**Kick-off memo: low-profile lifting AGV**

Integrators who fit out parts warehouses and assembly halls ask us for a driverless vehicle that drives under a storage rack, lifts it off the floor and carries it to the picker. We plan 150 a year.

**The racks.** The flat underside is 330 mm above the floor. Four corner legs leave 750 mm clear on every side, and the rack is about 900 mm square outside. Loaded, it weighs up to 500 kg, with its centre of mass up to 800 mm high and 70 mm off the middle. A code label sits under the middle; the floors carry labels too.

**The work**
- Lift 60 mm in at most 4 s. The legs stay 15 mm or more off the floor, also at the foot of a ramp.
- Turn on the spot under a raised rack while the rack keeps its heading, a quarter turn in 3 s.
- Travel forwards at 1.5 m/s laden, and brake to rest within 1.1 m, also down a ramp.
- Run three hours between charges.

**The site.** Indoor concrete, 5 to 40 °C, steps of 5 mm, ramps of 5 %. People walk in the same aisles, so ISO 3691-4 applies, and nothing that moves may trap a finger.

**The docks.** They supply 48 V and 40 A through two contacts 56 mm apart, 76 mm above the floor, on a tongue 100 mm wide and 24 mm high.

**Handling.** The vehicle weighs under 200 kg. One person changes the battery from one end without disturbing any other wiring.

**Our means.** We have the usual shop of a vehicle and machine builder: machining, sheet work, welding, coating and assembly. Outside suppliers cast, forge, mould, extrude, print, cut gears, heat-treat and build electronics, and we buy drives, bearings and controls from catalogues.

---

**What the racks and ramps ask**

I allow 150 kg for the vehicle, so it weighs 650 kg laden, or 6,380 N. A 5 % ramp pulls with 319 N; rolling at 2 % takes another 128 N. The legs form a 750 mm square, whose half diagonal is 530 mm. The vehicle must spin inside that circle and stay below 330 mm.

Two driven wheels on one axle line, directly under the middle of the deck, turn the vehicle about the rack's centre. Castors stand at the four corners. The body is 850 x 620 mm with 155 mm corners. With its bumper it sweeps a radius of 482 mm.

**Keeping grip without springs**

Six wheels on a stiff frame would leave the drive wheels hanging over a dip. The usual cure is to press them down with springs. For a laden stop down a ramp, at a grip of 0.5, they need about 2,200 N, but the empty vehicle weighs only 1,470 N, so those springs would lift it off its castors.

I use levers instead. On each side the frame stands on two pins, 210 mm before and behind the axle.
- The rear pin carries a bogie beam with the drive wheel and the rear castor, which swivels 315 mm behind the axle.
- The front pin carries a castor beam. Its other end is a slipper that bears on the bogie directly over the drive wheel.

Each pin gives 105/315 of its load to the wheel, so the two drive wheels together carry about a third, 2,130 N, wherever the rack's weight lies. Three degrees of swing let each drive wheel rise or drop 11 mm. If all the weight stood on the two front pins, evenly left and right, each front castor would carry 2/3 x 325 = 217 kg, or 233 with its wheel trailing inward, of its 250.

Braking forwards helps. The force acts at the floor, 82 mm below the pins, and presses the wheels down. Stopping at 1.2 m/s² down a ramp takes 650 x 1.2 + 319 = 1,099 N and adds 286 N of wheel load, so the grip needed is 0.46, and near 0.5 with the castors' trail. In reverse the same effect unloads the wheels, and the braking must be gentler.

**Wheel drives**

The wheels are 200 mm across. Climbing steadily takes 447 N, or 22 N m a wheel. A 750 W servo through a 15:1 hub reducer gives 32 N m rated and 96 peak. At 1.5 m/s the motor turns at 2,150 rpm of its 3,000. The reducer's own taper roller bearings carry the wheel.

**Lifting 60 mm from a folded height**

Four screws under the corners would fit the height. But a belt would have to keep them in step, past two wheel motors that swing with their bogies. Ball screws would also leave the full load on their brake all the while a rack is carried, and self-locking ones waste more than half the power.

I choose two pairs of folding links, each link 100 mm long, pulled nearly straight by one crank and rod. Two tie rods keep the pairs at one angle, and keyed cross shafts keep left and right level. The stroke ends at the crank's dead centre, so a carried rack puts almost no torque on the motor.

The links start 72.9 mm out over 68.5 mm of height. For 5.2 kN of rack, carrier and deck, the rod pulls 2 x 5.2 x 72.9/68.5 = 11 kN. Friction and uneven load may raise that to 16 kN, so the crank pin is held at both ends, in two brackets. The crank needs an estimated 177 N m, or 235 with friction. The 600 W servo and 164:1 cycloidal reducer are rated at 245. Four guide shafts of 25 mm take the side thrust.

**Turning the deck**

Setting the rack down to turn under it would cost a lift cycle at every corner. Instead the deck stands on a toothed slewing ring, 25 mm high, with an open middle for the camera that reads the rack's label. A 900 mm square rack of 500 kg has 67 kg m² of inertia, and a quarter turn in 3 s takes 47 N m and 60 degrees/s. A 400 W servo, a 25:1 worm and a 5.6:1 gear pair give 120 N m and 128 degrees/s.

**Frame, deck and skin at 150 a year**

This volume doesn't repay a large casting pattern. The frame is one weldment of laser-cut plate: an 8 mm S355 base, two 8 mm webs, bulkheads, shelves and ribs. Bearing seats and the pads under the links are machined after welding. The lift reducer's bracket is machined separately and screwed in, so no weld can pull its seat out of true.

Carrier and deck are routed from 15 mm aluminium plate, and the deck is pocketed to save weight. Covers are 1.5 mm steel, laser-cut, bent or rolled, and powder coated; the lids on top are 2 mm aluminium. The four identical corner lamps make 600 housings a year, enough for a mould. The intricate front insert is needed only 150 times, so it is printed in nylon.

**People beside it**

Laser scanners at two opposite corners, 270 degrees each, see all round while no rack is carried. Bumpers, two stop buttons and the wheels' second encoders join them at a two-channel safety controller. An apron round the carrier closes the gap under the rising deck, a liner covers the deck's pockets, and a hood covers the pinion. The lids lie 25 mm under the lowered deck's liner; a neck 4 mm taller would leave 21, which can trap a finger.

**Power and leads**

A 48 V, 30 Ah lithium iron phosphate pack slides in from the rear onto a blind-mate socket. The main fuse and the fuse block face its bay. Most long leads lie in closed trunking on the frame. Three leads to the carrier hang in U loops that roll with the lift, and the wheel motors' leads swing through notches in the bulkheads. The body board gives its low-side switches only 3.3 V, so they are transistors specified at 2.5 V; none switches more than 3 W.

**Building and servicing it**

1. Weld, machine and coat the frame. Build each bogie with motor and wheel on the bench, and slide it onto its pin from the side.
2. Fit the drives and the lift gearmotor, then lower the linkage in as one unit.
3. Add carrier and slewing ring, and wire up. Two signal leads run 0.5 mm from cut edges: sleeve them there and tie them clear. Lower the end covers over the scanners.
4. Fit the electronics tray, bumpers, lids and side panels, then the deck and the battery.

Four M4 screws open the hatch, and two M6 free the battery.

**Check against the brief**

- Passing under the rack: met. The vehicle is 656 mm wide and 296 high, which leaves 34 mm above.
- Spinning between the legs: met, with 48 mm to spare.
- 500 kg through 60 mm: to be tested first. The rated torque is only 10 N m above the estimate with friction.
- Lift time: met. 181 degrees at up to 110 degrees/s is 1.7 s plus ramps.
- Legs off the floor: 356 - 330 = 26 mm on the level. At the foot of a ramp a leg reaches up to 157 mm beyond the castor's axle and loses 8, which leaves 18 with the rack square to the vehicle. Tyres, deck and ring may thus sag 3 mm together: not shown yet, to be worked out and then tested laden. Turned 45 degrees, a leg would keep only 9, which is a miss. It stays open: either the buyer agrees that ramps are taken with the rack square, or the deck must stand 7 mm higher, plus whatever tyres, deck and ring sag.
- Quarter turn in 3 s: met on torque and speed. In a stop down a ramp, with the load 70 mm off centre, the ring sees about 800 N m of tilt, to be held against its maker's data.
- 1.5 m/s: met, at 2,150 rpm of the motor's 3,000. Braking forwards down a ramp takes 1.5²/2.4 = 0.94 m, which leaves 0.1 s to react. The delays of scanner, controller and drive must be added up against that, and the stop is to be tested, on a floor that gives a grip of 0.5. In reverse, at 0.8 m/s², it takes 1.4 m, so the scanners' rear fields are longer.
- Load 70 mm off centre: I estimate that a wheel lifts at 130 mm in a 1.5 m/s² stop on the level, and at 80 on a ramp. To be tested. Ten millimetres are too few against a falling rack, so the drives' ramp is set to 1.2 m/s² for every forward stop, also from a stop button or bumper, and the brakes close after it. By the same estimate that gains 50 x 0.3/0.49 = 31 mm. Without power the brakes alone must keep to 1.2 m/s² too. To rest within 1.1 m takes at least 1.5²/2.2 = 1.02 m/s², so before release the brakes' torque is to be tested against both limits.
- Steps of 5 mm: to be tested when rolling. The castors' foot guards clear the floor by 7, which leaves 2 before tilt and tyre sag. From a standstill the two front castors need about 2,130 x 0.58 = 1,230 N to climb, more than a grip of 0.5 gives, so steps must be taken rolling. Starting against a step is missed: the buyer must be asked whether the vehicle may back off for a run-up, or else the castors need larger wheels.
- Three hours: 80 % of 1,440 Wh allows 384 W. Constant rolling at full speed and the electronics take roughly 340, and two more scanners 10. To be tested.
- Docks: met on size. The recess is 114 x 30 mm, with its contacts 56 apart and 76 high. The 3 mm above and below the tongue must take up floor and tyres: to be tested. The diode (50 A) and contactor (100 A) carry the 40 A. But that is 1.3 times the pack's 30 Ah in an hour, and filling it takes more than 48 V, so the charging current and voltage are still to be settled with the makers of pack and docks.
- Under 200 kg: met by the 150 kg estimate. A sum by pieces comes nearer 170, which also passes. At 170, a front castor carries up to 240 kg of its 250 with the load even left and right. Its share in a stop with the rack's weight off to one side must be worked out, and the share at rest checked on scales.
- Battery change: met. One person undoes six screws at the rear and slides out 13 kg; the blind-mate socket parts by itself, and the hatch carries no wiring.
- Ramps of 5 %: met, with 22 N m of the 32 rated at each wheel.
- Labels: one code camera looks up and one down. To be tested.
- 5 to 40 °C: to be tested, since there is no fan.
- ISO 3691-4 and finger traps: missed as drawn. The scanners look out more than 220 mm above the floor, so they can miss a person lying there, and at full speed the bumper can't stop the vehicle in time. The deck comes down to 5 mm above the scanners, where it can trap a finger. A carried rack's legs shade part of the scanners' fields and stand 9 mm ahead of the bumper. Before release the scanners must look out well under 200 mm, where room above the castors and a view past covers, tyres and battery have yet to be found, and two more at the free corners must look behind the legs, with all fields drawn round the whole rack. How the fields leave out the legs while the deck turns is still to be settled. The lowered deck must stay 25 mm above the scanners too, to spare a finger.

Known weak spots:
- A load more than about 180 mm off centre bends the deck down onto the apron.
- With the deck turned, the screw head that the home switch looks for can come down to 23 mm above the front lid's edge, where it can trap a finger. Before release, screw and switch must move 16 mm nearer the deck's axis, so that the head no longer passes outside the apron.

The model doesn't have the scanners' changes yet: it still has only two, set too high, and a deck that comes down to 5 mm above them.

design.py (build123d, millimetres) builds the pieces and their assembly, and ends with product, the parts list, where each made piece names the folder of its shop programs. Its other words: bodies: what moves as one, the first standing still; joins: how the copies of a body hold; joints: a tree, each at 0 in the pose drawn; stops: copies that meet at the end of a range; loops: pins that close a linkage; couples: gears, screws, belts and cables; followers: pushed along until they touch; rolls: how it runs on the floor; cables: drawn only; order: each copy with the way it comes from, and how far; show: about six seconds of the product at work; along: threaded on before the wire is fixed; carries: the load of its use; yearly: how many are made in a year; spec: the ratings, loads, sizes and flows of such a product; drives: what moves each axis; tools: tool points with their payload; unit: two parts of one bought reducer or screw. Part 1 of 5:

FILE: design.py
import math
from functools import cache

from build123d import *


# The front is at -y. The drive wheels' axle runs along x, under the deck's axis.


def both(x, y):
    """A place and its mirror image in x."""
    return [(x, y), (-x, y)]


def four(x, y, about=(0, 0)):
    return [(about[0] + i * x, about[1] + j * y) for j in (-1, 1) for i in (1, -1)]


def polar(radius, angle, about=(0, 0)):
    return (about[0] + radius * math.cos(math.radians(angle)), about[1] + radius * math.sin(math.radians(angle)))


def circle_of(across, count, start=0, about=(0, 0)):
    return [polar(across / 2, start + 360 * k / count, about) for k in range(count)]


def bearing_to(a, b):
    return math.degrees(math.atan2(b[1] - a[1], b[0] - a[0]))


def swung(point, angle, about):
    return polar(math.dist(point, about), bearing_to(about, point) + angle, about)


# Standard threads and screws
PITCH = {3: 0.5, 4: 0.7, 5: 0.8, 6: 1, 8: 1.25, 10: 1.5, 12: 1.75}
CORE = {3: 2.5, 4: 3.3, 5: 4.2, 6: 5, 8: 6.8, 10: 8.5, 12: 10.2}
CLEAR = {3: 3.4, 4: 4.5, 5: 5.5, 6: 6.6, 8: 9, 10: 11, 12: 13.5}
CAP_HEAD = {3: 5.5, 4: 7, 5: 8.5, 6: 10, 8: 13, 10: 16, 12: 18}
CAP_KEY = {3: 2.5, 4: 3, 5: 4, 6: 5, 8: 6, 10: 8, 12: 10}
BUTTON_HEAD = {3: 5.7, 4: 7.6, 5: 9.5, 6: 10.5}
SMALL_KEY = {3: 2, 4: 2.5, 5: 3, 6: 4, 8: 5}
SUNK_HEAD = 2.24  # ISO 10642, times the thread
COUNTERBORE = {4: (8, 4.4), 6: (11, 6.5), 8: (14, 8.6)}
RUN_OUT = 3  # pitches of core hole under a blind thread
CLINCH = {4: (5.4, 7.9, 2), 6: (8.7, 11, 4)}  # self-clinching nuts: hole, body, height
CLINCH_HOLE, STANDOFF_HOLE = CLINCH[4][0], 4.2
LEAD_IN, DRILL_POINT, DRAFT = 0.5, 118, 1
RUNNING = 0.03  # play of a shaft in its bush, f7
SLIP, RING_SLIP = 0.04, 0.2  # play of a pilot, and of the slewing ring's two
DOWEL_FIT = 0.02  # a dowel's holes are reamed so much under where it is pressed, and over where it slips
BUSH_FLANGE = 1.5

# Shell
WIDTH, LENGTH, CORNER = 620, 850, 155
SIDE, END = WIDTH / 2, LENGTH / 2
ARC_X, ARC_Y = SIDE - CORNER, END - CORNER
SKIN = 1.5
COVER_PLAY, COVER_HOLE = 0.5, 5.5  # play on each side of a cover, and its holes for M4
GROUND_CLEARANCE, BELT, SHOULDER = 25, 55, 218
SEAM, SEAM_GAP = 145, 0.5
NECK_X, NECK_Y, NECK_TOP, NECK_CORNER, NECK_CUT = 225, 338, 250, 50, 52  # the lids on it stay 25 under the lowered deck, to spare a finger
PANEL_SCREW_Y, PANEL_SCREW_Z = 134, (100, 175)
NECK_SCREW_X, NECK_SCREW_Y, NECK_SCREW_Z = 97, 192, 241
LID_T, LID_FLANGE, LID_RELIEF = 2, 20, 2.5  # flanges inside the neck
LID_SIDE_RUN, LID_END_RUN = 560, 330
GROMMET_HOLE, GROMMET_BORE, GROMMET_D, GROMMET_FLANGE = 8, 5, 12, 1.8
LID_GAP = 4  # round the carrier's skirt
LIGHT_Z, LIGHT_H, LIGHT_SPAN = 122, 28, 77
DIFFUSER_T, GLAZING_GAP = 3, 0.2
LIGHT_DEPTH, LIGHT_LIP, LIGHT_LEAD = 10, 4, 30  # the lead leaves 30 degrees off the middle
NOTCH_Z, NOTCH_H, NOTCH_FROM, NOTCH_TO = 81.5, 33, 16, 35  # degrees from the side
NOTCH_BACK, NOTCH_END = 127, 43  # from the corner's centre
EYE_W, EYE_DEEP, EYE_H, EYE_SCREWS = 17, 19, 31, 20  # corner sensor
STOP_Y, STOP_Z, STOP_PANEL = -243, 196, 285
STOP_NOTCH_W, STOP_NOTCH_FLOOR, STOP_NOTCH_R = 72, 172, 12
STOP_POCKET_DEEP = 23.1
PANEL_HOLE, SOCKET_HOLE = 22.3, 16.3  # IEC 60947-5-1 button; M16 panel socket
WINDOW_W, WINDOW_H, WINDOW_Z = 102, 46, 135
RECESS_W, RECESS_H, RECESS_Z, RECESS_DEEP = 114, 30, 76, 40
DOCK_W, DOCK_H, DOCK_R, DOCK_X, DOCK_Z = 40, 16, 4, 97, 69
DOCK_DEEP, DOCK_SCREWS = 24, 28
NOSE_WALL, NOSE_BAY, NOSE_BACK = 3, 30, 6
NOSE_STUDS = both(80, 100) + both(72, 150)
PAD_X, PAD_W, PAD_H, PAD_T, PAD_SUNK = 28, 44, 22, 6, 2  # charging pads
PAD_SLEEVE, PAD_WASHER = (6.4, 12, NOSE_BACK - PAD_SUNK), (6.4, 18, 1.6)
DEPTH_CAMERA, DEPTH_CAMERA_Z, DEPTH_CAMERA_SCREWS = (90, 25, 25), 141, 45
RATING_Y, RATING_Z, RATING_W, RATING_H, RATING_T = 206, 128, 96, 48, 1.5
RATING_RIVETS, RIVET_D = four(43, 19), 2.4
AERIAL, AERIAL_WINDOW = (40, 20, 2), (76, 38)  # one looks out through the grey plastic plate, the other through its twin on the far side
ISOLATOR_AT, CHARGE_AT = (-139, 188), (-139, 120)  # x and z on the rear face
START_AT, RELEASE_AT, SOCKET_AT = (139, 192), (139, 154), (139, 116)
HATCH_X, HATCH_Z, HATCH_WING, HATCH_LAP = 112, (59, 209), (136, 94), 6  # the opening for the battery and its ears
HATCH_SCREWS, HATCH_EAR = both(120, 209) + both(144, 80), 7
VENT_W, VENT_H, VENT_Z, VENT_PITCH, VENT_COUNT = 6, 60, 150, 16, 9
BUMPER_Z, BUMPER_H, BUMPER_OUT, BUMPER_END = 40, 30, 16, 172
BUMPER_SCREW_X, BUMPER_SCREW_Y, BUMPER_RAIL = 142, 264, 3
BUMPER_LEAD_Y, GROMMET_ROOM = 186, GROMMET_D + 1.5
BLOCK_L, BLOCK_OUT = 44, 18
BLOCK_Y = BUMPER_END - BLOCK_L / 2
BLOCK_SCREWS = 2 * (BLOCK_Y - PANEL_SCREW_Y)
SCANNER_AT, SCANNER_D, SCANNER_FOOT = (228, 344), 74, 166
SCANNER_CONE, SCANNER_TOP = (70, 58), 272
SCANNER_SCREWS = four(24, 14)
TRIM_D, TRIM_T = 84, 5

# Deck
DECK_Z, DECK_T, DECK_EDGE, DECK_HOLE = 278, 15, 3, 150
DECK_TOP = DECK_Z + DECK_T
DECK_SCREWS = circle_of(220, 8)
DECK_PADS, DECK_PAD_D, DECK_PAD_T, DECK_PAD_SUNK = circle_of(526, 4), 70, 5, 4
DECK_PAD_BOSS, DECK_PAD_RISE, DECK_PAD_SCREWS = 28, 2, circle_of(46, 4, 45)
DECK_POCKET_DEEP, DECK_POCKET_R, DECK_BORDER = 11, 10, 18
DECK_POCKETS = [(42, 147, 152, 262), (163, 292, 42, 262), (42, 147, 278, 407)]  # x from, to, y from, to
DECK_CORNER_POCKET = (163, 278)
DECK_AXIS_POCKETS = [(*p, 52, long) for y, long in ((184, 64), (359, 96)) for p in ((0, y), (0, -y))]  # x, y, wide, long
LINER_T, LINER_INSET, LINER_HOLE, LINER_TARGET = 0.8, 5, 260, 14

# Main frame
PLATE, BULKHEAD_T, RIM_T, CHEEK_T = 8, 5, 4, 3
FLOOR = GROUND_CLEARANCE + PLATE
FRAME_TOP = 189
RIM_X, RIM_Y, RIM_R = SIDE - SKIN - COVER_PLAY, END - SKIN, 155.5
WELL_Y, RIM_END = 126, 156
POST_W, POST_ROOT, POST_SCREWS = 26, 226, (-7, 7)
WEB_X, WEB_Y = 230, 246
WEB_OUT = WEB_X + PLATE
WEB_STEP_Y, WEB_TIP_Y, WEB_TIP_FOOT = 264, 365, 136
MOTOR_WINDOW = (90, 44, 168)  # wide, from, to
WEB_CABLE_WINDOW = (218, 163, 44, 30)  # y, z, wide, high
BULKHEAD_Y, BULKHEAD_GAP, BULKHEAD_SILL = 46, 106, 90
BULKHEAD_WAY = (176, 80, 100)  # the motor's leads swing in the way: x, wide, floor
SHELF_X, SHELF_Y, SHELF_NOTCH = 124, 142, (190, 84)  # the notches lie over the drives' plugs
SHELF_TONGUE = (60, 76)  # y at its tip and root: it covers the bulkheads' posts, which are welded to it with 5 mm fillets; the lower pivot blocks pass beside it
SHELF_Z = FRAME_TOP - PLATE
WALL_X, WALL_TOP, WALL_TAIL, WALL_TOE, WALL_HORN, WALL_ACCESS = 124, 80, 60, -256, (68, 112), 12
RIB_Y, RIB_TOP, RIB_SHOULDER, RIB_FOOT = -284, 174, 146, 110
HEEL_Y, HEEL_T, HEEL_TOP, HEEL_DIP, HEEL_END = -182, 12, 72, 57, 46
LAP_Z, LAP_PLAY = 52, 0.4  # walls and heel rib are halved into each other
TAB, TAB_SCREWS, CLIP_Z = (50, 52, 4), [7, 18], 136  # anchors of the carrier's cables
TAB_AT = [(-128, 140), (-165, TAB[2] - SHELF_Y)]
REST_X, REST_Y, REST_T = 196, (-262, -226), 5  # the electronics tray lies on the first pair, the cable ducts on the others
REST_SHIFTS = (0, 48, 480)
FLOOR_CAMERA_HOLE, CASTOR_PLATE_HOLE = 60, 50
# Openings of the base plate: x, y, wide, long. Air enters under the motors, the lift and the battery; under the drives the plate is closed
BASE_WINDOWS = [(*p, 124, 60) for p in both(148, 0)] + [(*p, 44, 96) for p in four(272, 192)] + [(0, -98, 150, 72), (0, 120, 160, 104), (0, 326, 136, 152)]
SHELF_WINDOW = (202, 0, 28, 72)

# Castors
CASTOR_X, CASTOR_Y = 188, 315
GUARD_D, GUARD_FOOT_D, GUARD_Z = 152, 116, (7, 22)  # the guards clear a step of 5
CASTOR_H, CASTOR_WHEEL, CASTOR_TREAD, CASTOR_TRAIL, CASTOR_LEG = 105, 75, 22, 22, 12
CASTOR_TOP, CASTOR_SCREWS = (85, 100, 8), four(30, 40)  # 100 x 85 plate, holes 80 x 60
CASTOR_HOLE = GUARD_D + 8

# Suspension. On each side the frame stands on two pins. The rear one carries the bogie beam, with the drive wheel and the rear castor;
# the front one carries the castor beam, whose slipper bears on the bogie over the drive wheel. So all six wheels follow the floor, and each drive wheel
# takes about a third of the load on its side, wherever that stands and however hard the robot brakes.
# With 500 kg whose centre is 800 high, no wheel lifts while that centre is within 270 of the deck's axis at rest, 130 in a stop of 1.5 m/s2, and 80 in
# such a stop on a slope of 5 %. Forward on the level that stop takes a grip of 0.42 to 0.45; when pulling away the ramp is 1 m/s2 (0.36).
# The drives' stopping ramps are set to what a grip of 0.5 gives down the slope, and the scanners' fields are sized for it: 1.2 m/s2 forward, 0.8 backward.
HINGE, HINGE_SWING, CASTOR_SWING = (210, 82), 3, 3.5  # y and z; the jaws leave the castor beam more swing than the bogie asks of it
HINGES = both(*HINGE)[::-1]
HINGE_PIN_D, HINGE_FLANGE, HINGE_SCREWS = 25, (68, 8), circle_of(46, 4, 45)
HINGE_BUSH, THRUST_WASHER, END_PLAY = (25, 28, 21.5, 35), (25.2, 35, 2), 0.1
HINGE_SHIM = (25.2, 35, 1)  # laminated: it is peeled to suit the web's plate, until the beam has 0.1 to 0.3 of end play
BOSS_D, BOSS_SPIGOT, BOSS_L = 42, 36, 44
KEEPER_D, KEEPER_T, KEEPER_SCREWS, KEEPER_THREAD = 36, 4, both(6.5, 0), 10
BEAM_X, BEAM_T = WEB_OUT + HINGE_SHIM[2] + THRUST_WASHER[2] + END_PLAY + BUSH_FLANGE, 12
BEAM_RING, BEAM_TOP, BEAM_BELLY, BEAM_TAIL, BEAM_HOLES = 72, 124, 57, (358, 98), [(98, 92, 36), (148, 90, 32)]
WEAR_PAD, WEAR_PAD_Z, WEAR_PAD_SCREWS, WEAR_PAD_THREAD = (84, 12, 3), 170, both(35, 0), 8
SLIPPER_R, SLIPPER_L, SLIPPER_TOP = 100, 48, 188
ARCH_BELOW, ARCH_ABOVE, ARCH_HOLE = (-60, 182), (-74, 202), (-160, 116, 28)
HINGE_PIN_L = BEAM_X + BOSS_L + BUSH_FLANGE + END_PLAY - WEB_X
SEAT_X, SEAT_Y, SEAT_T = 142, (250, 368), 12
JAW_Y = (261, 276)  # each castor plate swings between two jaws of the web

# Drive modules
WHEEL_D, WHEEL_W, WHEEL_RIM_D, WHEEL_DISH_D, WHEEL_DISH = 200, 45, 170, 156, 18
AXLE_Z, WHEEL_FACE = WHEEL_D / 2, 303
WHEEL_WEB, WHEEL_SCREWS = 8, circle_of(130, 8)
HUB_PILOT, HUB_PILOT_L, HUB_DRUM, HUB_SCREWS = 100, 13, 110, circle_of(124, 8, 22.5)
HUB_FLANGE = WHEEL_FACE - WHEEL_DISH - WHEEL_WEB - BEAM_X - BEAM_T
WHEEL_RATIO = 15
# Servo flanges: square, pilot, bolt circle, screw, shaft, shaft length, body length
SERVO_750 = (80, 70, 90, 5, 19, 30, 140)
SERVO_600 = (60, 50, 70, 4, 14, 25, 136)
SERVO_400 = (60, 50, 70, 4, 14, 25, 118)
SERVO_FLANGE = 8

# Lift
STROKE, LINK, PIVOT_RISE, PIVOT_Y = 60, 100, 30, (-135, 110)
BLOCK_PAD, BLOCK_PAD_PLATE = (20, 60, 4), 6  # under the lower blocks: all four are faced in one cut after welding
CARRIER_Z, CARRIER_T = 234, 15
CARRIER_TOP = CARRIER_Z + CARRIER_T
LOW_PIVOT, TOP_PIVOT = FLOOR + BLOCK_PAD[2] + PIVOT_RISE, CARRIER_Z - PIVOT_RISE
KNEE_Z = (LOW_PIVOT + TOP_PIVOT) / 2
KNEE_OUT = math.sqrt(LINK**2 - (KNEE_Z - LOW_PIVOT) ** 2)
KNEES = [(y + KNEE_OUT, KNEE_Z) for y in PIVOT_Y]
SHAFT_D, ROCKER_D, LIFT_BUSH, PRESS = 25, 30, (25, 28, 21.5, 35), 0.03
ARM_T, ARM_BOSS, ARM_WAIST, ARM_GAP, ROD_WAIST = 20, 21, 28, 2, 24
TIE_X, TIE_T, TIE_WAIST, TIE_EAR, TIE_EAR_H, TIE_SCREW, TIE_SLIT = 44, 12, 20, 34, 26, 26, 2
TIE_L = PIVOT_Y[1] - PIVOT_Y[0]
UPPER_X = TIE_X + TIE_T + ARM_GAP
LOWER_X = UPPER_X + ARM_T + ARM_GAP
KNEE_SHAFT_L = 2 * (LOWER_X + ARM_T + 2)
KEY, KEY_SUNK, KEYWAY = (8, 7, 25), 4, 3.3  # DIN 6885 A
KEY_AT = ARM_T - 1 - KEY[2] / 2  # from the rocker's shoulder: the key's inner round end lies in the rocker's body
PIVOT_BLOCK, PIVOT_SCREW, PIVOT_THREAD, PIVOT_DOWEL = (60, 52), 21, 16, 6
LOWER_BLOCK_X, UPPER_BLOCK_X = (x + 1.5 * ARM_T + ARM_GAP for x in (LOWER_X, UPPER_X))
CRANK_AT, THROW, LIFT_RATIO = (-215, 118), 23.5, 164
RAISED_KNEE = (PIVOT_Y[0] + math.sqrt(LINK**2 - (KNEE_Z + STROKE / 2 - LOW_PIVOT) ** 2), KNEE_Z + STROKE / 2)
ROD_L = math.dist(CRANK_AT, RAISED_KNEE) + THROW  # the stroke ends at the crank's dead centre
JOINT, JOINT_SHOULDER, JOINT_EYE = (25, 42, 20, 16), 37, 30  # GE25, ISO 12240-1: bore, outside, widths of the inner and outer ring
JOINT_SEAT = JOINT[1] - PRESS  # N7
CRANK_D, CRANK_T, CRANK_FACE, CRANK_SPIGOT, CRANK_SOCKET = 90, 24, 4, (30, 4), 18
CRANK_CIRCLE, BRIDGE_ANGLE, BRIDGE_CHORD, BRIDGE_DOWEL = 68, 270, 23, (8, 20, 12)  # the dowel's diameter, length and depth in the crank
BRIDGE_RELIEF = 17  # the rod swings so far past the dead centre, 20 degrees of the crank, before it lies flat on the bridge
FLANGE_SCREWS = circle_of(CRANK_CIRCLE, 8, 22.5)
CRANK_SCREWS, BRIDGE_SCREWS = FLANGE_SCREWS[1:5], FLANGE_SCREWS[5:7]
BRIDGE_DOWEL_AT, BRIDGE_L = polar(CRANK_CIRCLE / 2, BRIDGE_ANGLE), ARM_GAP + ARM_T + 1
OUTER_T, OUTER_SOCKET, JOURNAL_L = 14, 10, 20
CRANK_PIN_L = CRANK_SOCKET + BRIDGE_L + OUTER_SOCKET - 0.5
ROD_X = CRANK_FACE - CRANK_T - ARM_GAP - ARM_T
BRACKET_X, BRACKET_T, BRACKET_R, BRACKET_HEEL = -4, 14, 67, -188  # the reducer's bracket is machined by itself, and screwed into the finished frame
BRACKET_MID, BRACKET_RELIEF, BRACKET_THREAD = BRACKET_X + BRACKET_T / 2, 7, 16
BRACKET_FOOT_SCREWS, BRACKET_TOE_SCREWS = (-268, -246, -198), (72, 164)  # y under its foot, z in its toe
STEADY_X, STEADY_T, STEADY_R, STEADY_LOBE, STEADY_HOLE, STEADY_HEEL = -60, 12, 64, 14, CRANK_D + 4, -162  # bracket of the crank's outer bearing
HOUSING_T, HOUSING_LOBE, HOUSING_REACH, HOUSING_ANGLE, HOUSING_HOLE = 20, 12.5, 60, -27, 15
HOUSING_SCREWS, HOUSING_WASHER = circle_of(2 * HOUSING_REACH, 2, HOUSING_ANGLE), (13, 24, 2.5)
# A cycloidal reducer of size 25: flange 133, pilot 113, M5 on 123, output 94
LIFT_FLANGE, LIFT_PILOT, LIFT_SCREWS, LIFT_OUTPUT_D, LIFT_REDUCER_L = (133, 20), 113, circle_of(123, 8, 22.5), 94, 73
REACH = math.dist(CRANK_AT, KNEES[0])
CRANK_ANGLE = bearing_to(CRANK_AT, KNEES[0]) + math.degrees(math.acos((REACH**2 + THROW**2 - ROD_L**2) / (2 * REACH * THROW)))
CRANK_PIN_AT = polar(THROW, CRANK_ANGLE, CRANK_AT)
CRANK_SWEEP = round(bearing_to(CRANK_AT, RAISED_KNEE) + 180 - CRANK_ANGLE)  # to the dead centre
GUIDE_X, GUIDE_Y, GUIDE_FOOT, GUIDE_SPIGOT = 156, 105, 85, (16, 14)
GUIDE_BEARING, GUIDE_SCREWS = (40, 59, 62, 8), circle_of(51, 4, 45)  # LMF25 sizes
GUIDE_FLOAT, GUIDE_SPOT = 0.2, (64, 1)  # the four seats are bored and spot-faced in one set-up after welding; the bearings are tightened on the carrier's shafts
GUIDE_Z = FRAME_TOP - GUIDE_SPOT[1]
GUIDE_WASHER = (10.5, 28, 4)  # DIN 6340
GUIDE_L = CARRIER_Z + GUIDE_SPIGOT[1] - GUIDE_FOOT
BUFFER_D, BUFFER_Y, BUFFER_STUD = 40, 26, 10
SWITCH_X, SWITCH_RISE, SWITCH_GAP = -13, (-12, 12), 1.2  # lift down and lift up: each sees a screw's head of its own on the crank
SWITCH_Z = [CRANK_AT[1] + rise for rise in SWITCH_RISE]
TARGET_RADIUS, TARGET_THREAD = CRANK_D / 2 + 5, 7.5  # the head of an M5
TARGET_ANGLES = [CRANK_ANGLE + turn - 180 + math.degrees(math.asin(rise / TARGET_RADIUS)) for turn, rise in zip((0, CRANK_SWEEP), SWITCH_RISE)]
PROXIMITY_D, PROXIMITY_L = 12, 45  # M12 x 1

# Carrier and turntable
CARRIER_X, CARRIER_Y, CARRIER_R, CARRIER_HOLE = 190, (-176, 246), 20, 124
CARRIER_MID, CARRIER_HALF = sum(CARRIER_Y) / 2, (CARRIER_Y[1] - CARRIER_Y[0]) / 2
APRON_Z, APRON_SCREW_X, APRON_SCREW_Y, APRON_THREAD = (191, 274), 130, 35, 9  # raised, it still reaches below the lids' top
MODULE, RING_TEETH, PINION_TEETH, GEAR_W, GEAR_Z, BACKLASH = 2.5, 112, 20, 20, 251, 0.1
PINION_Y = MODULE * (RING_TEETH + PINION_TEETH) / 2
RING_BORE, RING_INNER, RING_HUB, RING_SUNK, RING_H = 120, 184, 240, 2, 25
RING_SCREWS = circle_of(146, 8, 22.5)
FUNNEL_SCREWS, FUNNEL_D, FUNNEL_WALL, FUNNEL_MOUTH, FUNNEL_H = circle_of(168, 4, 45), 182, 1.5, (114, 84), 60
FUNNEL_HOLE, FUNNEL_BEND, PANE_D, PANE_T = 56, 4, 72, 2
WORM_RATIO, WORM_OFFSET, WORM_BOX, WORM_PILOT = 25, 45, (80, 112, 64), 60
WORM_SCREWS = four(31, 27, (0, PINION_Y))
PINION_BORE, PINION_KEY, PINION_RECESS = 16, (5, 2.3), (22, 6)  # DIN 6885 keyway
HOOD_X, HOOD_FOOT, HOOD_Y, HOOD_TONGUE, HOOD_SCREWS = 32, 52, (142, 245), (50, 124), both(44, 216)
HOOD_TOP = GEAR_Z + GEAR_W + 1 + SKIN
HOME_AT, HOME_THREAD = (-125, -140), 8
CARRIER_WINDOWS, CARRIER_WINDOW_R = [(*p, 100, 62) for p in both(116, 192)] + [(0, -138, 110, 36)], 10
CAMERA, CAMERA_SCREWS = (56, 45), four(22, 22)
MAST_X, MAST_TOP, MAST_FOOT, MAST_W, MAST_T, MAST_SCREWS = 37, 140, 62, 56, 2, four(52, 18)

# Electrics
BATTERY, BATTERY_Y, BATTERY_Z = (220, 166, 146), 335, 61  # it slides out over the rim, through the hatch
BATTERY_NOSE, BATTERY_PLUG, BATTERY_GRIP = (200, 26, 104), (50, 14, 24), (100, 24, 30)
BATTERY_EAR, BATTERY_SCREW = (24, 3, 24), (126, 80)  # the screw's x and z
PACK_SOCKET, PACK_SOCKET_Y, PACK_SOCKET_SCREWS = (70, 34, 60), 207, four(25, 24)
CHEEK_X, CHEEK_Y, CHEEK_T, CHEEK_TOPS = BATTERY[0] / 2 + 1, (252, 402), 3, (98, 212)
CHEEK_LEG, CHEEK_FOOT, CHEEK_TAB = 90, 70, 136
CHEEK_SCREWS = [p for y in (264, 390) for p in both(78, y)]
EAR_Y = CHEEK_Y[1] + 2 * CHEEK_T
BUS_AT, BUS, BUS_SCREW, BUS_FUSES = (313, 157), (98, 44, 26), 54, (84, 30)  # y and z on the right cheek; the fuses look into the battery's bay
FUSE_AT, FUSE_HOLDER, FUSE_SCREW, FUSE_CAP = (306, 196), (54, 22, 16), 34, (44, 14)
SERVO_DRIVE, SERVO_DRIVE_AT, SERVO_DRIVE_SCREWS = (78, 76, 34), (128, 76), four(28, 20)  # all four inside the webs, out of the tyres' spray
MAIN_CONTACTOR_AT, PRECHARGE_AT = (-176, 200), (-178, -212)
CHARGE_CONTACTOR_AT, DIODE_AT, CONTACTOR_SCREW = (34, -332), (84, -332), 27
CONVERTER_AT, CONVERTER, CONVERTER_SCREW = (-50, -332), (92, 56, 36), 51
CHOPPER_AT, CHOPPER, CHOPPER_SCREW = (164, 202), (80, 56, 36), 45
DUCT_X, DUCT_Y, DUCT_W, DUCT_H, DUCT_WALL = 209, (-218, 254), 25, 40, 1.5
DUCT_NOTCH = (86, 174)  # its floor is cut out over each drive
SPEAKER_AT, SPEAKER_SCREWS, SPEAKER_HOLE = (-92, -236), four(21, 21), 40
TRAY_T, TRAY_Y, TRAY_LIP, TRAY_X, TRAY_WING = 2, (-304, -184), 14, 190, 217  # it passes through the neck
TRAY_TOP = FRAME_TOP + TRAY_T
REST_SCREWS = [(DUCT_X, y) for y in (-254, -234)]
DUCT_SCREWS = [-62, 62, REST_SCREWS[0][1] + REST_SHIFTS[1], REST_SCREWS[1][1] + REST_SHIFTS[2]]
COMPUTER_AT, COMPUTER, COMPUTER_SCREWS = (118, -236), (140, 72, 50), four(55, 41)
SAFETY_AT, SAFETY, SAFETY_SCREWS = (-20, -236), (124, 72, 56), four(45, 41)
BOARD_AT, BOARD, BOARD_SCREWS, STANDOFF_H = (-137, -244), (100, 110, 1.6), four(45, 50), 8
BOARD_PLUGS = [(x, y + 12 * k) for x, y in ((-36, -44), (36, -38)) for k in range(8)]
SCANNER_BRACKET_T, SCANNER_TAB_Y, SCANNER_DOWEL_Y = 6, (276, 298), 287
SCANNER_SHIM = (4.3, 12, 1)  # laminated, one at each screw: they are peeled until the scan plane is level
WEB_TIP_TOP = SCANNER_FOOT - SCANNER_SHIM[2] - SCANNER_BRACKET_T
WEB_MID = WEB_X + PLATE / 2

# Holes of the frame, by thread
LOWER_BLOCKS = [p for y in PIVOT_Y for p in both(LOWER_BLOCK_X, y)]
UPPER_BLOCKS = [p for y in PIVOT_Y for p in both(UPPER_BLOCK_X, y)]
LOWER_BLOCK_SCREWS, UPPER_BLOCK_SCREWS = ([(x, y + s * PIVOT_SCREW) for x, y in blocks for s in (-1, 1)] for blocks in (LOWER_BLOCKS, UPPER_BLOCKS))


def shifted(points, by):
    return [(x + by[0], y + by[1]) for x, y in points]


CONTACTOR_SCREWS = [p for at in (MAIN_CONTACTOR_AT, PRECHARGE_AT) for p in shifted(both(CONTACTOR_SCREW, 0), at)]
CONTACTOR_SCREWS += [(x, y + s * CONTACTOR_SCREW) for x, y in (CHARGE_CONTACTOR_AT, DIODE_AT) for s in (-1, 1)]
SOCKET_SCREWS = shifted(PACK_SOCKET_SCREWS, (0, PACK_SOCKET_Y))
CONVERTER_SCREWS = shifted(both(CONVERTER_SCREW, 0), CONVERTER_AT)
BASE_TAPS = {
    4: shifted(SPEAKER_SCREWS, SPEAKER_AT) + CONVERTER_SCREWS + shifted(both(CHOPPER_SCREW, 0), CHOPPER_AT),
    5: MAST_SCREWS + CONTACTOR_SCREWS + SOCKET_SCREWS + CHEEK_SCREWS,
}
BASE_COUNTERSINKS = LOWER_BLOCK_SCREWS + [(BRACKET_MID, y) for y in BRACKET_FOOT_SCREWS]
WEB_TAPS = {
    4: [p for at in both(*SERVO_DRIVE_AT) for p in shifted(SERVO_DRIVE_SCREWS, at)],
    8: [p for at in HINGES for p in shifted(HINGE_SCREWS, at)],
}
WEB_EDGE_TAPS = [p for y in POST_SCREWS for p in both(PANEL_SCREW_Y + y, FRAME_TOP)] + [p for y in SCANNER_TAB_Y for p in both(y, WEB_TIP_TOP)]
WEB_EDGE_THREAD, EDGE_DOWEL = 9, (4, 7)
SHELF_GUIDES = [(GUIDE_X, y) for y in (-GUIDE_Y, GUIDE_Y)]
SHELF_TAPS = {4: [(DUCT_X, y) for y in DUCT_SCREWS[:2]], 5: [p for at in SHELF_GUIDES for p in shifted(GUIDE_SCREWS, at)], 8: [(GUIDE_X, y) for y in (-BUFFER_Y, BUFFER_Y)]}
FUSE_SCREWS = shifted(both(BUS_SCREW, 0), BUS_AT) + shifted(both(FUSE_SCREW, 0), FUSE_AT)
TRAY_NUTS = shifted(COMPUTER_SCREWS, COMPUTER_AT) + shifted(SAFETY_SCREWS, SAFETY_AT)
TRAY_SCREWS = [p for at in REST_SCREWS for p in both(*at)]

# Holes round the front half of the shell: a point on the outer face, and the way out
BUMPER_HOLES = [((x, -END, BUMPER_Z), (0, -1, 0)) for x in (-BUMPER_SCREW_X, 0, BUMPER_SCREW_X)] + [((s * SIDE, -BUMPER_SCREW_Y, BUMPER_Z), (s, 0, 0)) for s in (1, -1)]
POST_HOLES, RIM_HOLES = ([((s * SIDE, -BLOCK_Y + k * BLOCK_SCREWS / 2, BUMPER_Z), (s, 0, 0)) for s in (1, -1)] for k in (1, -1))
BLOCK_HOLES = POST_HOLES + RIM_HOLES
LEAD_HOLE = [((SIDE, -BUMPER_LEAD_Y, BUMPER_Z), (1, 0, 0))]
PANEL_HOLES = [((s * SIDE, -PANEL_SCREW_Y, z), (s, 0, 0)) for s in (1, -1) for z in PANEL_SCREW_Z]
NECK_HOLES = [((s * NECK_SCREW_X, -NECK_Y, NECK_SCREW_Z), (0, -1, 0)) for s in (1, -1)] + [((s * NECK_X, -NECK_SCREW_Y, NECK_SCREW_Z), (s, 0, 0)) for s in (1, -1)]
PANEL_NECK_HOLES = [((s * NECK_X, -PANEL_SCREW_Y, NECK_SCREW_Z), (s, 0, 0)) for s in (1, -1)]
APRON_HOLES = [((s * APRON_SCREW_X, -CARRIER_HALF, CARRIER_T / 2), (0, -1, 0)) for s in (1, -1)] + [((s * CARRIER_X, -APRON_SCREW_Y, CARRIER_T / 2), (s, 0, 0)) for s in (1, -1)]


def all_round(holes):
    """The holes of the front half, and those of the rear half."""
    return holes + [((-x, -y, z), (-a, -b, c)) for (x, y, z), (a, b, c) in holes]


def behind(holes):
    """The same holes on what a cover is screwed to: it lies against the cover's end, and has play at the sides."""
    return [((x - a * (SKIN + COVER_PLAY), y - b * SKIN, z), (a, b, c)) for (x, y, z), (a, b, c) in holes]


CARRIER_EDGE_HOLES = [((x, y + CARRIER_MID, z), way) for (x, y, z), way in all_round(APRON_HOLES)]

UP = (Align.CENTER, Align.CENTER, Align.MIN)
DOWN = (Align.CENTER, Align.CENTER, Align.MAX)


def facing(point, way, x_dir=None):
    """A place whose z points the given way."""
    return Plane(origin=point, z_dir=way, x_dir=x_dir or ((0, way[0], 0) if way[0] else (1, 0, 0))).location


def drill(points, d):
    with Locations(*points):
        Hole(d / 2)


def sink(places, d, depth):
    """Flat-bottomed holes, down from each place."""
    with Locations(*places):
        Cylinder(d / 2, depth, align=DOWN, mode=Mode.SUBTRACT)


def drill_blind(places, d, depth):
    """Holes that end in the drill's point."""
    sink(places, d, depth)
    with Locations(*places), Locations((0, 0, -depth)):
        Cone(0, d / 2, d / 2 / math.tan(math.radians(DRILL_POINT / 2)), align=DOWN, mode=Mode.SUBTRACT)


def openings(windows, radius):
    """A sketch of rounded openings, each given as x, y, wide, long."""
    with BuildSketch() as sketch:
        for x, y, wide, long in windows:
            with Locations((x, y)):
                RectangleRounded(wide, long, radius)
    return sketch.sketch


def tap_blind(places, thread, depth):
    sink(places, thread, depth)
    sink(places, CORE[thread], depth + RUN_OUT * PITCH[thread])


def pierce(holes, d, reach=8):
    """Holes through one wall of a shell."""
    sink([facing(point, way) for point, way in holes], d, reach)


def level(points, z):
    return [(x, y, z) for x, y in points]


def seat(points, d, *mouths):
    """Bores with a lead-in at the heights given: 0 is the underside."""
    drill(points, d)
    for z in mouths:
        with Locations(*[facing(p, (0, 0, 1 if z else -1)) for p in level(points, z)]):
            Cone(d / 2, d / 2 + LEAD_IN, LEAD_IN, align=DOWN, mode=Mode.SUBTRACT)


def blind_seat(places, d, depth):
    """Bores that end on a shoulder, each with a lead-in."""
    sink(places, d, depth)
    with Locations(*places):
        Cone(d / 2, d / 2 + LEAD_IN, LEAD_IN, align=DOWN, mode=Mode.SUBTRACT)


def outline(corners):
    """A sketch through corners (x, y) or (x, y, radius)."""
    with BuildSketch() as sketch:
        Polygon(*[c[:2] for c in corners], align=None)
        for x, y, radius in (c for c in corners if len(c) > 2):
            fillet(sketch.vertices().sort_by_distance((x, y, 0))[0], radius)
    return sketch.sketch


def strip(line, thickness, radii):
    """The section of a bent sheet: its centre line, and the inner radius of each bend."""
    points = [Vector(*p) for p in line]
    ways = [(b - a).normalized() for a, b in zip(points, points[1:])]
    left, right = [], []
    for k, point in enumerate(points):
        before, after = ways[max(k - 1, 0)], ways[min(k, len(ways) - 1)]
        mitre = Vector(0, 0, 1).cross(before + after) * (thickness / 2 / (1 + before.dot(after)))
        for side, corners in ((1, left), (-1, right)):
            corner = point + mitre * side
            radius = [radii[k - 1] + thickness * (before.cross(after).Z * side < 0)] if 0 < k < len(ways) else []
            corners.append((corner.X, corner.Y, *radius))
    return outline(right + left[::-1])


def u_line(x, y, start):
    """The corners of a U that opens toward +y."""
    return [(x, -start), (x, -y), (-x, -y), (-x, -start)]


def sector(inner, outer, start, end):
    with BuildSketch() as sketch:
        with BuildLine():
            outside = CenterArc((0, 0), outer, start, end - start)
            inside = CenterArc((0, 0), inner, start, end - start)
            Line(outside @ 0, inside @ 0)
            Line(outside @ 1, inside @ 1)
        make_face()
    return sketch.sketch


def rise(sketch, low, high, mode=Mode.ADD):
    """Extrudes a sketch of the plan between two heights."""
    extrude(sketch.moved(Location((0, 0, low))), amount=high - low, dir=(0, 0, 1), mode=mode)


def turned(profile):
    """The half section of a round piece, as (radius, z), ready to revolve."""
    with BuildSketch(Plane.XZ) as sketch:
        Polygon(*profile, align=None)
    return sketch.sketch


def swing(half, start, end, mode=Mode.ADD):
    """Revolves a section between two angles; half is its upper half, as (radius, z)."""
    revolve(turned(half + [(r, -z) for r, z in half[::-1]]).rotate(Axis.Z, start), Axis.Z, end - start, mode=mode)


def flared(x, y, wide, deep, high):
    """A block that opens toward +y, with draft on its top, bottom and far side."""
    with BuildPart() as block:
        for run in (0, deep):
            more = run * math.tan(math.radians(DRAFT))
            with BuildSketch(Plane.XZ.offset(-y - run)), Locations((x, 0)):
                Rectangle(wide + 2 * more, high + 2 * more, align=(Align.MIN, Align.CENTER))
        loft(ruled=True)
    return block.part


def gear_outline(teeth):
    """Involute teeth, 20 degrees; one tooth stands on +x."""
    pitch = MODULE * teeth / 2
    base, tip, root = pitch * math.cos(math.radians(20)), pitch + MODULE, pitch - 1.25 * MODULE

    def involute(radius):
        angle = math.acos(base / max(radius, base))
        return math.tan(angle) - angle

    def half(radius):
        return math.degrees((math.pi * MODULE / 2 - BACKLASH) / (2 * pitch) + involute(pitch) - involute(radius))

    radii = [max(root, base) + (tip - max(root, base)) * share for share in (0, 0.1, 0.3, 0.6, 1)]
    step = 360 / teeth
    with BuildLine() as tooth:
        for side in (-1, 1):
            Spline(*[polar(r, side * half(r)) for r in radii])
            if root < base:
                Line(*[polar(r, side * half(r)) for r in (root, base)])
        CenterArc((0, 0), tip, -half(tip), 2 * half(tip))
        CenterArc((0, 0), root, half(root), step - 2 * half(root))
    with BuildSketch() as sketch:
        make_face([edge.rotate(Axis.Z, k * step) for k in range(teeth) for edge in tooth.edges()])
    return sketch.sketch


def link_outline(length, waist, far_eye=ARM_BOSS):
    """Two round eyes and the bar between them."""
    with BuildSketch() as sketch:
        Circle(ARM_BOSS)
        with Locations((length, 0)):
            Circle(far_eye)
        Rectangle(length, waist, align=(Align.MIN, Align.CENTER))
        fillet([v for v in sketch.vertices() if abs(abs(v.Y) - waist / 2) < 0.01], 12)
    return sketch.sketch


# Main frame: one weldment


@cache
def make_base_plate():
    with BuildPart() as plate:
        with BuildSketch():
            RectangleRounded(2 * (RIM_X - RIM_T), 2 * (RIM_Y - RIM_T), RIM_R - RIM_T)
            with Locations(*both(WEB_OUT + 50, 0)):  # wheel wells
                Rectangle(100, 2 * WELL_Y, mode=Mode.SUBTRACT)
            add(openings(BASE_WINDOWS, 15), mode=Mode.SUBTRACT)
        extrude(amount=PLATE)
        drill(four(CASTOR_X, CASTOR_Y), CASTOR_HOLE)
        drill([(0, 0)], FLOOR_CAMERA_HOLE)
        drill([SPEAKER_AT], SPEAKER_HOLE)
        drill(LOWER_BLOCKS, PIVOT_DOWEL + DOWEL_FIT)
        for thread, points in BASE_TAPS.items():
            drill(points, thread)
        with Locations(*[facing(p, (0, 0, -1)) for p in level(BASE_COUNTERSINKS, 0)]):
            CounterSinkHole(CLEAR[8] / 2, SUNK_HEAD * 4, counter_sink_angle=90)
    return plate.part


@cache
def make_block_pad():
    with BuildPart() as pad:
        Box(*BLOCK_PAD, align=UP)
        fillet(pad.edges().filter_by(Axis.Z), 3)
        drill([(0, s * PIVOT_SCREW) for s in (-1, 1)], CLEAR[8])
        seat([(0, 0)], PIVOT_DOWEL + DOWEL_FIT, BLOCK_PAD[2])
    return pad.part


def web_end(swing):
    """One end of the web, from its foot upward, with the jaws in which a castor plate swings so far each way."""
    lower_root, lower_tip = (swung((y, CASTOR_H), -swing, HINGE) for y in (WEB_Y, JAW_Y[0]))
    upper_root, upper_tip = (swung((y, CASTOR_H + SEAT_T), swing, HINGE) for y in (WEB_Y, JAW_Y[1]))
    return [
        (WEB_Y, FLOOR), (WEB_Y, 60, 20), (lower_tip[0], 84, 4), (*lower_tip, 2), (*lower_root, 2), (*upper_root, 2), (*upper_tip, 2),
        (JAW_Y[1] + 12, WEB_TIP_FOOT, 12), (WEB_TIP_Y, WEB_TIP_FOOT, 4), (WEB_TIP_Y, WEB_TIP_TOP, 4), (WEB_STEP_Y, WEB_TIP_TOP, 4), (WEB_STEP_Y, FRAME_TOP, 4),
    ]


@cache
def make_web():
    wide, low, high = MOTOR_WINDOW
    with BuildPart() as web:
        with BuildSketch():
            add(outline(web_end(HINGE_SWING) + [(-y, *rest) for y, *rest in web_end(CASTOR_SWING)[::-1]]))
            with Locations((0, (low + high) / 2)):
                RectangleRounded(wide, high - low, 4, mode=Mode.SUBTRACT)
            add(openings([(*p, *WEB_CABLE_WINDOW[2:]) for p in both(*WEB_CABLE_WINDOW[:2])], 8), mode=Mode.SUBTRACT)
        extrude(amount=PLATE)
        for thread, points in WEB_TAPS.items():
            drill(points, thread)
        seat(HINGES, HINGE_PIN_D, 0, PLATE)
        tap_blind([facing(p, (0, 1, 0)) for p in level(WEB_EDGE_TAPS, PLATE / 2)], 4, WEB_EDGE_THREAD)
        drill_blind([facing(p, (0, 1, 0)) for p in level(both(SCANNER_DOWEL_Y, WEB_TIP_TOP), PLATE / 2)], EDGE_DOWEL[0] + DOWEL_FIT, EDGE_DOWEL[1])
    return web.part


def cable_way(grow=0):
    """The notch for a wheel motor's leads, which only the shelf closes."""
    _, wide, floor = BULKHEAD_WAY
    half, low, r = wide / 2 + grow, floor - grow, 12 + grow
    return outline([(-half, low, r), (half, low, r), (half, SHELF_Z), (-half, SHELF_Z)])


@cache
def make_bulkhead():
    with BuildPart() as bulkhead:
        with BuildSketch():
            add(outline([
                (-WEB_X, FLOOR), (WEB_X, FLOOR), (WEB_X, SHELF_Z), (BULKHEAD_GAP, SHELF_Z), (BULKHEAD_GAP, BULKHEAD_SILL, 20),
                (-BULKHEAD_GAP, BULKHEAD_SILL, 20), (-BULKHEAD_GAP, SHELF_Z), (-WEB_X, SHELF_Z),
            ]))
            with Locations(*both(BULKHEAD_WAY[0], 0)):
                add(cable_way(), mode=Mode.SUBTRACT)
        extrude(amount=BULKHEAD_T)
    return bulkhead.part


@cache
def make_shelf():
    x, y = SHELF_NOTCH
    half = [(WEB_X, y), (x, y, 10), (x, SHELF_Y, 8)]
    tip, root = SHELF_TONGUE
    tongue = [(SHELF_X, root, 10), (BULKHEAD_GAP, tip, 6), (BULKHEAD_GAP, -tip, 6), (SHELF_X, -root, 10)]
    inner = [(SHELF_X, SHELF_Y, 30), *tongue, (SHELF_X, -SHELF_Y, 8)]  # the home switch's lead hangs past the wide corner
    with BuildPart() as shelf:
        rise(outline(half + inner + [(x, -y, *r) for x, y, *r in half[::-1]]), 0, PLATE)
        rise(openings([SHELF_WINDOW], 8), 0, PLATE, Mode.SUBTRACT)
        sink(level(SHELF_GUIDES, PLATE), *GUIDE_SPOT)
        drill(SHELF_GUIDES, GUIDE_BEARING[0] + 2 * GUIDE_FLOAT)
        for thread, points in SHELF_TAPS.items():
            drill(points, thread)
    return shelf.part


@cache
def make_rim():
    mid = RIM_T / 2
    with BuildPart() as rim:
        rise(strip(u_line(RIM_X - mid, RIM_Y - mid, RIM_END), RIM_T, [RIM_R - RIM_T] * 2), GROUND_CLEARANCE, BELT)
        pierce(behind(BUMPER_HOLES + RIM_HOLES), 4)
        pierce(behind(LEAD_HOLE), GROMMET_ROOM)
    return rim.part


@cache
def make_castor_wall():
    """It carries both ribs of the crank's brackets back to the bulkhead. Its toe is cut away for the castor's swing."""
    end, (low, high) = -BULKHEAD_Y - BULKHEAD_T, WALL_HORN
    with BuildPart() as wall:
        rise(outline([
            (WALL_TOE, FLOOR), (end, FLOOR), (end, WALL_TAIL), (-SERVO_DRIVE_AT[0], WALL_TOP, 60), (WALL_TOE, WALL_TOP, 20), (RIB_Y + 12, high, 6), (RIB_Y, high), (RIB_Y, low),
        ]), 0, PLATE)
        with Locations((HEEL_Y + HEEL_T / 2, LAP_Z)):
            Box(HEEL_T + LAP_PLAY, LAP_Z, PLATE, align=(Align.CENTER, Align.MAX, Align.MIN), mode=Mode.SUBTRACT)
        drill(shifted(SERVO_DRIVE_SCREWS[:2], both(*SERVO_DRIVE_AT)[1]), WALL_ACCESS)  # the driver reaches a drive's lower screws through these
    return wall.part

@cache
def make_cross_rib():
    """It holds the toes of the crank's two brackets, and the lift's switches between them."""
    end, (low, high) = WALL_X + PLATE, WALL_HORN
    with BuildPart() as rib:
        rise(outline([
            (-RIB_FOOT, FLOOR), (RIB_FOOT, FLOOR), (end, low), (end, high), (50, high + 10, 30), (BRACKET_MID + 12, RIB_TOP, 6), (BRACKET_MID - 12, RIB_TOP, 6),
            (STEADY_X + 30, RIB_SHOULDER, 10), (STEADY_X, RIB_SHOULDER, 4), (STEADY_X - 25, high, 20), (-end, high), (-end, low),
        ]), 0, PLATE)
        drill([(x, BRACKET_TOE_SCREWS[0]) for x in (-90, -28, 44, 90)], 32)
        drill([(BRACKET_MID, z) for z in BRACKET_TOE_SCREWS], CLEAR[8])
        drill([(SWITCH_X, z) for z in SWITCH_Z], PROXIMITY_D)
    return rib.part


@cache
def make_heel_rib():
    """It runs from web to web behind the crank's brackets, and dips under the reducer's flange."""
    wall, dip = WALL_X + PLATE + 4, (BRACKET_X - 2, BRACKET_X + BRACKET_T + LIFT_FLANGE[1] + 2)
    with BuildPart() as rib:
        rise(outline([
            (-WEB_X, FLOOR), (WEB_X, FLOOR), (WEB_X, HEEL_END), (wall + 20, HEEL_DIP, 40), (wall, HEEL_TOP), (dip[1] + 40, HEEL_TOP, 40), (dip[1], HEEL_DIP, 10),
            (dip[0], HEEL_DIP, 6), (dip[0] - 24, HEEL_TOP, 20), (-wall, HEEL_TOP), (-wall - 20, HEEL_DIP, 40), (-WEB_X, HEEL_END),
        ]), 0, HEEL_T)
        with Locations(*both(WALL_X + PLATE / 2, LAP_Z)):
            Box(PLATE + LAP_PLAY, HEEL_TOP, HEEL_T, align=(Align.CENTER, Align.MIN, Align.MIN), mode=Mode.SUBTRACT)
    return rib.part


@cache
def make_cable_tab():
    wide, high, thick = TAB
    with BuildPart() as tab:
        rise(outline([(-wide / 2, SHELF_Z - high, 4), (wide / 2, SHELF_Z - high, 4), (wide / 2, SHELF_Z), (-wide / 2, SHELF_Z)]), 0, thick)
        drill([(x, CLIP_Z) for x in TAB_SCREWS], 4)
    return tab.part


@cache
def make_tray_rest():
    front, rear = REST_Y
    with BuildPart() as rest:
        rise(outline([(REST_X, front, 6), (WEB_X, front), (WEB_X, rear), (REST_X, rear, 6)]), 0, REST_T)
        drill(REST_SCREWS, 4)
    return rest.part


def bracket_outline(stock=0):
    """The reducer's bracket, about the crank's axis. Its corners clear the fillets of both ribs; toe and foot are cut with stock, and milled square."""
    y, z = CRANK_AT
    toe, foot, top, heel = RIB_Y - y - stock, FLOOR - z - stock, RIB_TOP - z, BRACKET_HEEL - y
    relief = BRACKET_RELIEF + 2 * stock
    shoulder, instep = polar(BRACKET_R, 99), polar(BRACKET_R, -62)
    with BuildSketch() as sketch:
        with BuildLine():
            Polyline(shoulder, (toe, top), (toe, foot + relief), (toe + relief, foot), (heel, foot), instep)
            ThreePointArc(instep, (BRACKET_R, 0), shoulder)
        make_face()
    return sketch.sketch


BRACKET_TAPS = {
    (0, -1, 0): [(y - CRANK_AT[0], FLOOR - CRANK_AT[1], BRACKET_T / 2) for y in BRACKET_FOOT_SCREWS],
    (-1, 0, 0): [(RIB_Y - CRANK_AT[0], z - CRANK_AT[1], BRACKET_T / 2) for z in BRACKET_TOE_SCREWS],
}


@cache
def make_lift_bracket():
    """The rod pulls with up to 16 kN, which this bracket shares with the one of the outer bearing."""
    with BuildPart() as bracket:
        rise(bracket_outline(), 0, BRACKET_T)
        seat([(0, 0)], LIFT_PILOT, BRACKET_T)
        drill(LIFT_SCREWS, 5)
        tap_blind([facing(p, way) for way, points in BRACKET_TAPS.items() for p in points], 8, BRACKET_THREAD)
    return bracket.part


@cache
def make_bearing_bracket():
    """Its toe is welded to the cross rib, and its heel sits on the heel rib."""
    y, z = CRANK_AT
    toe, rib, heel, foot, step = RIB_Y - y, HEEL_Y - y, STEADY_HEEL - y, FLOOR - z, HEEL_TOP - z
    shoulder = polar(STEADY_R, 135)
    with BuildPart() as bracket:
        with BuildSketch():
            with BuildLine():
                Polyline(shoulder, (toe, RIB_SHOULDER - z), (toe, foot), (rib, foot), (rib, step), (heel, step), (STEADY_R, 0))
                ThreePointArc((STEADY_R, 0), (0, STEADY_R), shoulder)
            make_face()
            with Locations(*HOUSING_SCREWS):
                Circle(STEADY_LOBE)
        extrude(amount=STEADY_T)
        drill([(0, 0)], STEADY_HOLE)
        drill(HOUSING_SCREWS, 12)
    return bracket.part


# Suspension


def beam_tail():
    """The castor's end of a beam, from below its pin round to above it. The belly passes over the rim when the beam is slid on, and the tail clears the castor's wheels."""
    y, (tail, foot) = HINGE[0], BEAM_TAIL
    return [(y + 18, BEAM_BELLY, 25), (JAW_Y[0], foot - 14, 60), (tail, foot, 6), (tail, BEAM_TOP, 6)]


@cache
def make_left_bogie_beam():
    hub, land = (0, AXLE_Z), WEAR_PAD[0] / 2 + 2
    with BuildPart() as beam:
        with BuildSketch():
            with Locations(hub):
                Circle(BEAM_RING)
            with Locations((0, WEAR_PAD_Z)):
                Rectangle(2 * land, BEAM_RING, align=(Align.CENTER, Align.MIN), mode=Mode.SUBTRACT)
            add(outline([
                polar(BEAM_RING, -70, hub), (WELL_Y, BEAM_BELLY, 200), *beam_tail(), (WELL_Y, BEAM_TOP, 100), (land, WEAR_PAD_Z), (-land, WEAR_PAD_Z), polar(BEAM_RING, 155, hub),
            ]))
        extrude(amount=BEAM_T)
        for y, z, d in BEAM_HOLES:
            drill([(y, z)], d)
        seat([hub], HUB_PILOT, BEAM_T)
        seat([HINGE], BOSS_SPIGOT, BEAM_T)
        drill(shifted(HUB_SCREWS, hub), CLEAR[6])
        sink([facing(p, (0, 0, -1)) for p in level(shifted(HUB_SCREWS, hub), 0)], *COUNTERBORE[6])
        tap_blind([facing((y, WEAR_PAD_Z, BEAM_T / 2), (0, 1, 0)) for y, _ in WEAR_PAD_SCREWS], 4, WEAR_PAD_THREAD)
    return beam.part


@cache
def make_right_bogie_beam():
    with BuildPart() as beam:
        add(make_left_bogie_beam())
        mirror(about=Plane.YZ, mode=Mode.REPLACE)
    return beam.part


SLIPPER_Z = WEAR_PAD_Z + WEAR_PAD[2]


def castor_beam_outline(stock=0):
    """It arches over the bogie's hub. The slipper is cut with stock, and milled smooth."""
    half = SLIPPER_L / 2
    toe = SLIPPER_Z + SLIPPER_R - math.sqrt(SLIPPER_R**2 - half**2)
    with BuildSketch() as sketch:
        add(outline([
            (-half, toe), (half, toe), (half, SLIPPER_TOP, 6), (*ARCH_ABOVE, 50), (-HINGE[0], BEAM_TOP, 60),
            *[(-y, z, r) for y, z, r in beam_tail()[::-1]], (30 - HINGE[0], BEAM_BELLY, 25), (*ARCH_BELOW, 30),
        ]))
        with BuildLine():
            ThreePointArc((-half, toe), (0, SLIPPER_Z - stock), (half, toe))
            Line((half, toe), (-half, toe))
        make_face()
    return sketch.sketch


@cache
def make_left_castor_beam():
    with BuildPart() as beam:
        rise(castor_beam_outline(), 0, BEAM_T)
        drill([ARCH_HOLE[:2]], ARCH_HOLE[2])
        seat(HINGES[:1], BOSS_SPIGOT, BEAM_T)
    return beam.part


@cache
def make_right_castor_beam():
    with BuildPart() as beam:
        add(make_left_castor_beam())
        mirror(about=Plane.YZ, mode=Mode.REPLACE)
    return beam.part


@cache
def make_wear_pad():
    """The slipper slides on it, greased; their friction damps the beams."""
    with BuildPart() as pad:
        Box(*WEAR_PAD, align=UP)
        with Locations(*level(WEAR_PAD_SCREWS, WEAR_PAD[2])):
            CounterSinkHole(CLEAR[4] / 2, SUNK_HEAD * 2, counter_sink_angle=90)
    return pad.part


BOSS_PROFILE = [((BOSS_SPIGOT - SLIP) / 2 - 0.5, 0), ((BOSS_SPIGOT - SLIP) / 2, 0.5), ((BOSS_SPIGOT - SLIP) / 2, BEAM_T), (BOSS_D / 2, BEAM_T), (BOSS_D / 2, BOSS_L - 1), (BOSS_D / 2 - 1, BOSS_L)]


@cache
def make_hinge_boss():
    with BuildPart() as boss:
        revolve(turned([(0, 0), *BOSS_PROFILE, (0, BOSS_L)]), Axis.Z)
        seat([(0, 0)], HINGE_BUSH[1], 0, BOSS_L)
    return boss.part


@cache
def make_castor_plate():
    """Its seams to the beam start behind the web's jaws."""
    near, far = SEAT_Y
    with BuildPart() as plate:
        rise(outline([(SEAT_X, near, 20), (BEAM_X, near), (BEAM_X, far, 6), (SEAT_X, far, 10)]), 0, SEAT_T)
        drill([(CASTOR_X, CASTOR_Y)], CASTOR_PLATE_HOLE)
        drill(shifted(CASTOR_SCREWS, (CASTOR_X, CASTOR_Y)), CLEAR[8])
    return plate.part


HINGE_PIN = [
    (0, HINGE_PIN_L), ((HINGE_PIN_D - RUNNING) / 2 - 1, HINGE_PIN_L), ((HINGE_PIN_D - RUNNING) / 2, HINGE_PIN_L - 1), ((HINGE_PIN_D - RUNNING) / 2, 0),
    (HINGE_FLANGE[0] / 2, 0), (HINGE_FLANGE[0] / 2, 1 - HINGE_FLANGE[1]), (HINGE_FLANGE[0] / 2 - 1, -HINGE_FLANGE[1]), (0, -HINGE_FLANGE[1]),
]


@cache
def make_hinge_pin():
    with BuildPart() as pin:
        revolve(turned(HINGE_PIN), Axis.Z)
        with Locations(*[facing(p, (0, 0, -1)) for p in level(HINGE_SCREWS, -HINGE_FLANGE[1])]):
            CounterSinkHole(CLEAR[8] / 2, SUNK_HEAD * 4, counter_sink_angle=90)
        tap_blind(level(KEEPER_SCREWS, HINGE_PIN_L), 5, KEEPER_THREAD)
    return pin.part


@cache
def make_keeper():
    with BuildPart() as keeper:
        Cylinder(KEEPER_D / 2, KEEPER_T, align=UP)
        drill(KEEPER_SCREWS, CLEAR[5])
    return keeper.part


# Drive wheels


@cache
def make_wheel_rim():
    outer, dish, bore = WHEEL_RIM_D / 2, WHEEL_DISH_D / 2, HUB_DRUM / 2
    web = WHEEL_W - WHEEL_DISH
    with BuildPart() as rim:
        revolve(turned([
            (outer, 0), (outer, WHEEL_W), (dish + 1, WHEEL_W), (dish, WHEEL_W - 1), (dish, web), (bore, web),
            (bore, web - WHEEL_WEB + 1), (bore + 1, web - WHEEL_WEB), (dish, web - WHEEL_WEB), (dish, 1), (dish + 1, 0),
        ]), Axis.Z)
        drill(WHEEL_SCREWS, CLEAR[6])
    return rim.part


@cache
def make_tyre():
    with BuildPart() as tyre:
        Cylinder(WHEEL_D / 2, WHEEL_W, align=UP)
        fillet(tyre.edges().filter_by(GeomType.CIRCLE), 4)
        Hole(WHEEL_RIM_D / 2)
    return tyre.part


# Lift


@cache
def make_lift_arm():
    with BuildPart() as arm:
        rise(link_outline(LINK, ARM_WAIST), 0, ARM_T)
        seat([(0, 0)], SHAFT_D, 0)
        seat([(LINK, 0)], LIFT_BUSH[1], 0)
        Box(SHAFT_D / 2 + KEYWAY, KEY[0], ARM_T, align=(Align.MIN, Align.CENTER, Align.MIN), mode=Mode.SUBTRACT)
    return arm.part


def rocker_half(shoulder):
    """From the middle outward: the body, the arm's seat, the journal."""
    journal, arm_seat = (SHAFT_D - RUNNING) / 2, (SHAFT_D + PRESS) / 2
    step, end = shoulder + ARM_T, shoulder + 2 * ARM_T + ARM_GAP
    return [(ROCKER_D / 2, shoulder), (arm_seat, shoulder), (arm_seat, step), (journal, step + 0.5), (journal, end - 1), (journal - 1, end), (0, end)]


def rocker(shoulder):
    half = rocker_half(shoulder)
    with BuildPart() as shaft:
        revolve(turned([(r, -z) for r, z in half[::-1]] + half), Axis.Z)
        with BuildSketch(Plane.YZ.offset(SHAFT_D / 2 - KEY_SUNK)):
            with Locations((0, shoulder + KEY_AT), (0, -shoulder - KEY_AT)):
                SlotOverall(KEY[2], KEY[0], rotation=90)
        extrude(amount=2 * KEY_SUNK, mode=Mode.SUBTRACT)
    return shaft.part


@cache
def make_lower_rocker():
    return rocker(LOWER_X)


@cache
def make_upper_rocker():
    return rocker(UPPER_X)


@cache
def make_knee_shaft():
    with BuildPart() as shaft:
        Cylinder((SHAFT_D - RUNNING) / 2, KNEE_SHAFT_L)
        chamfer(shaft.edges().filter_by(GeomType.CIRCLE), 1)
    return shaft.part
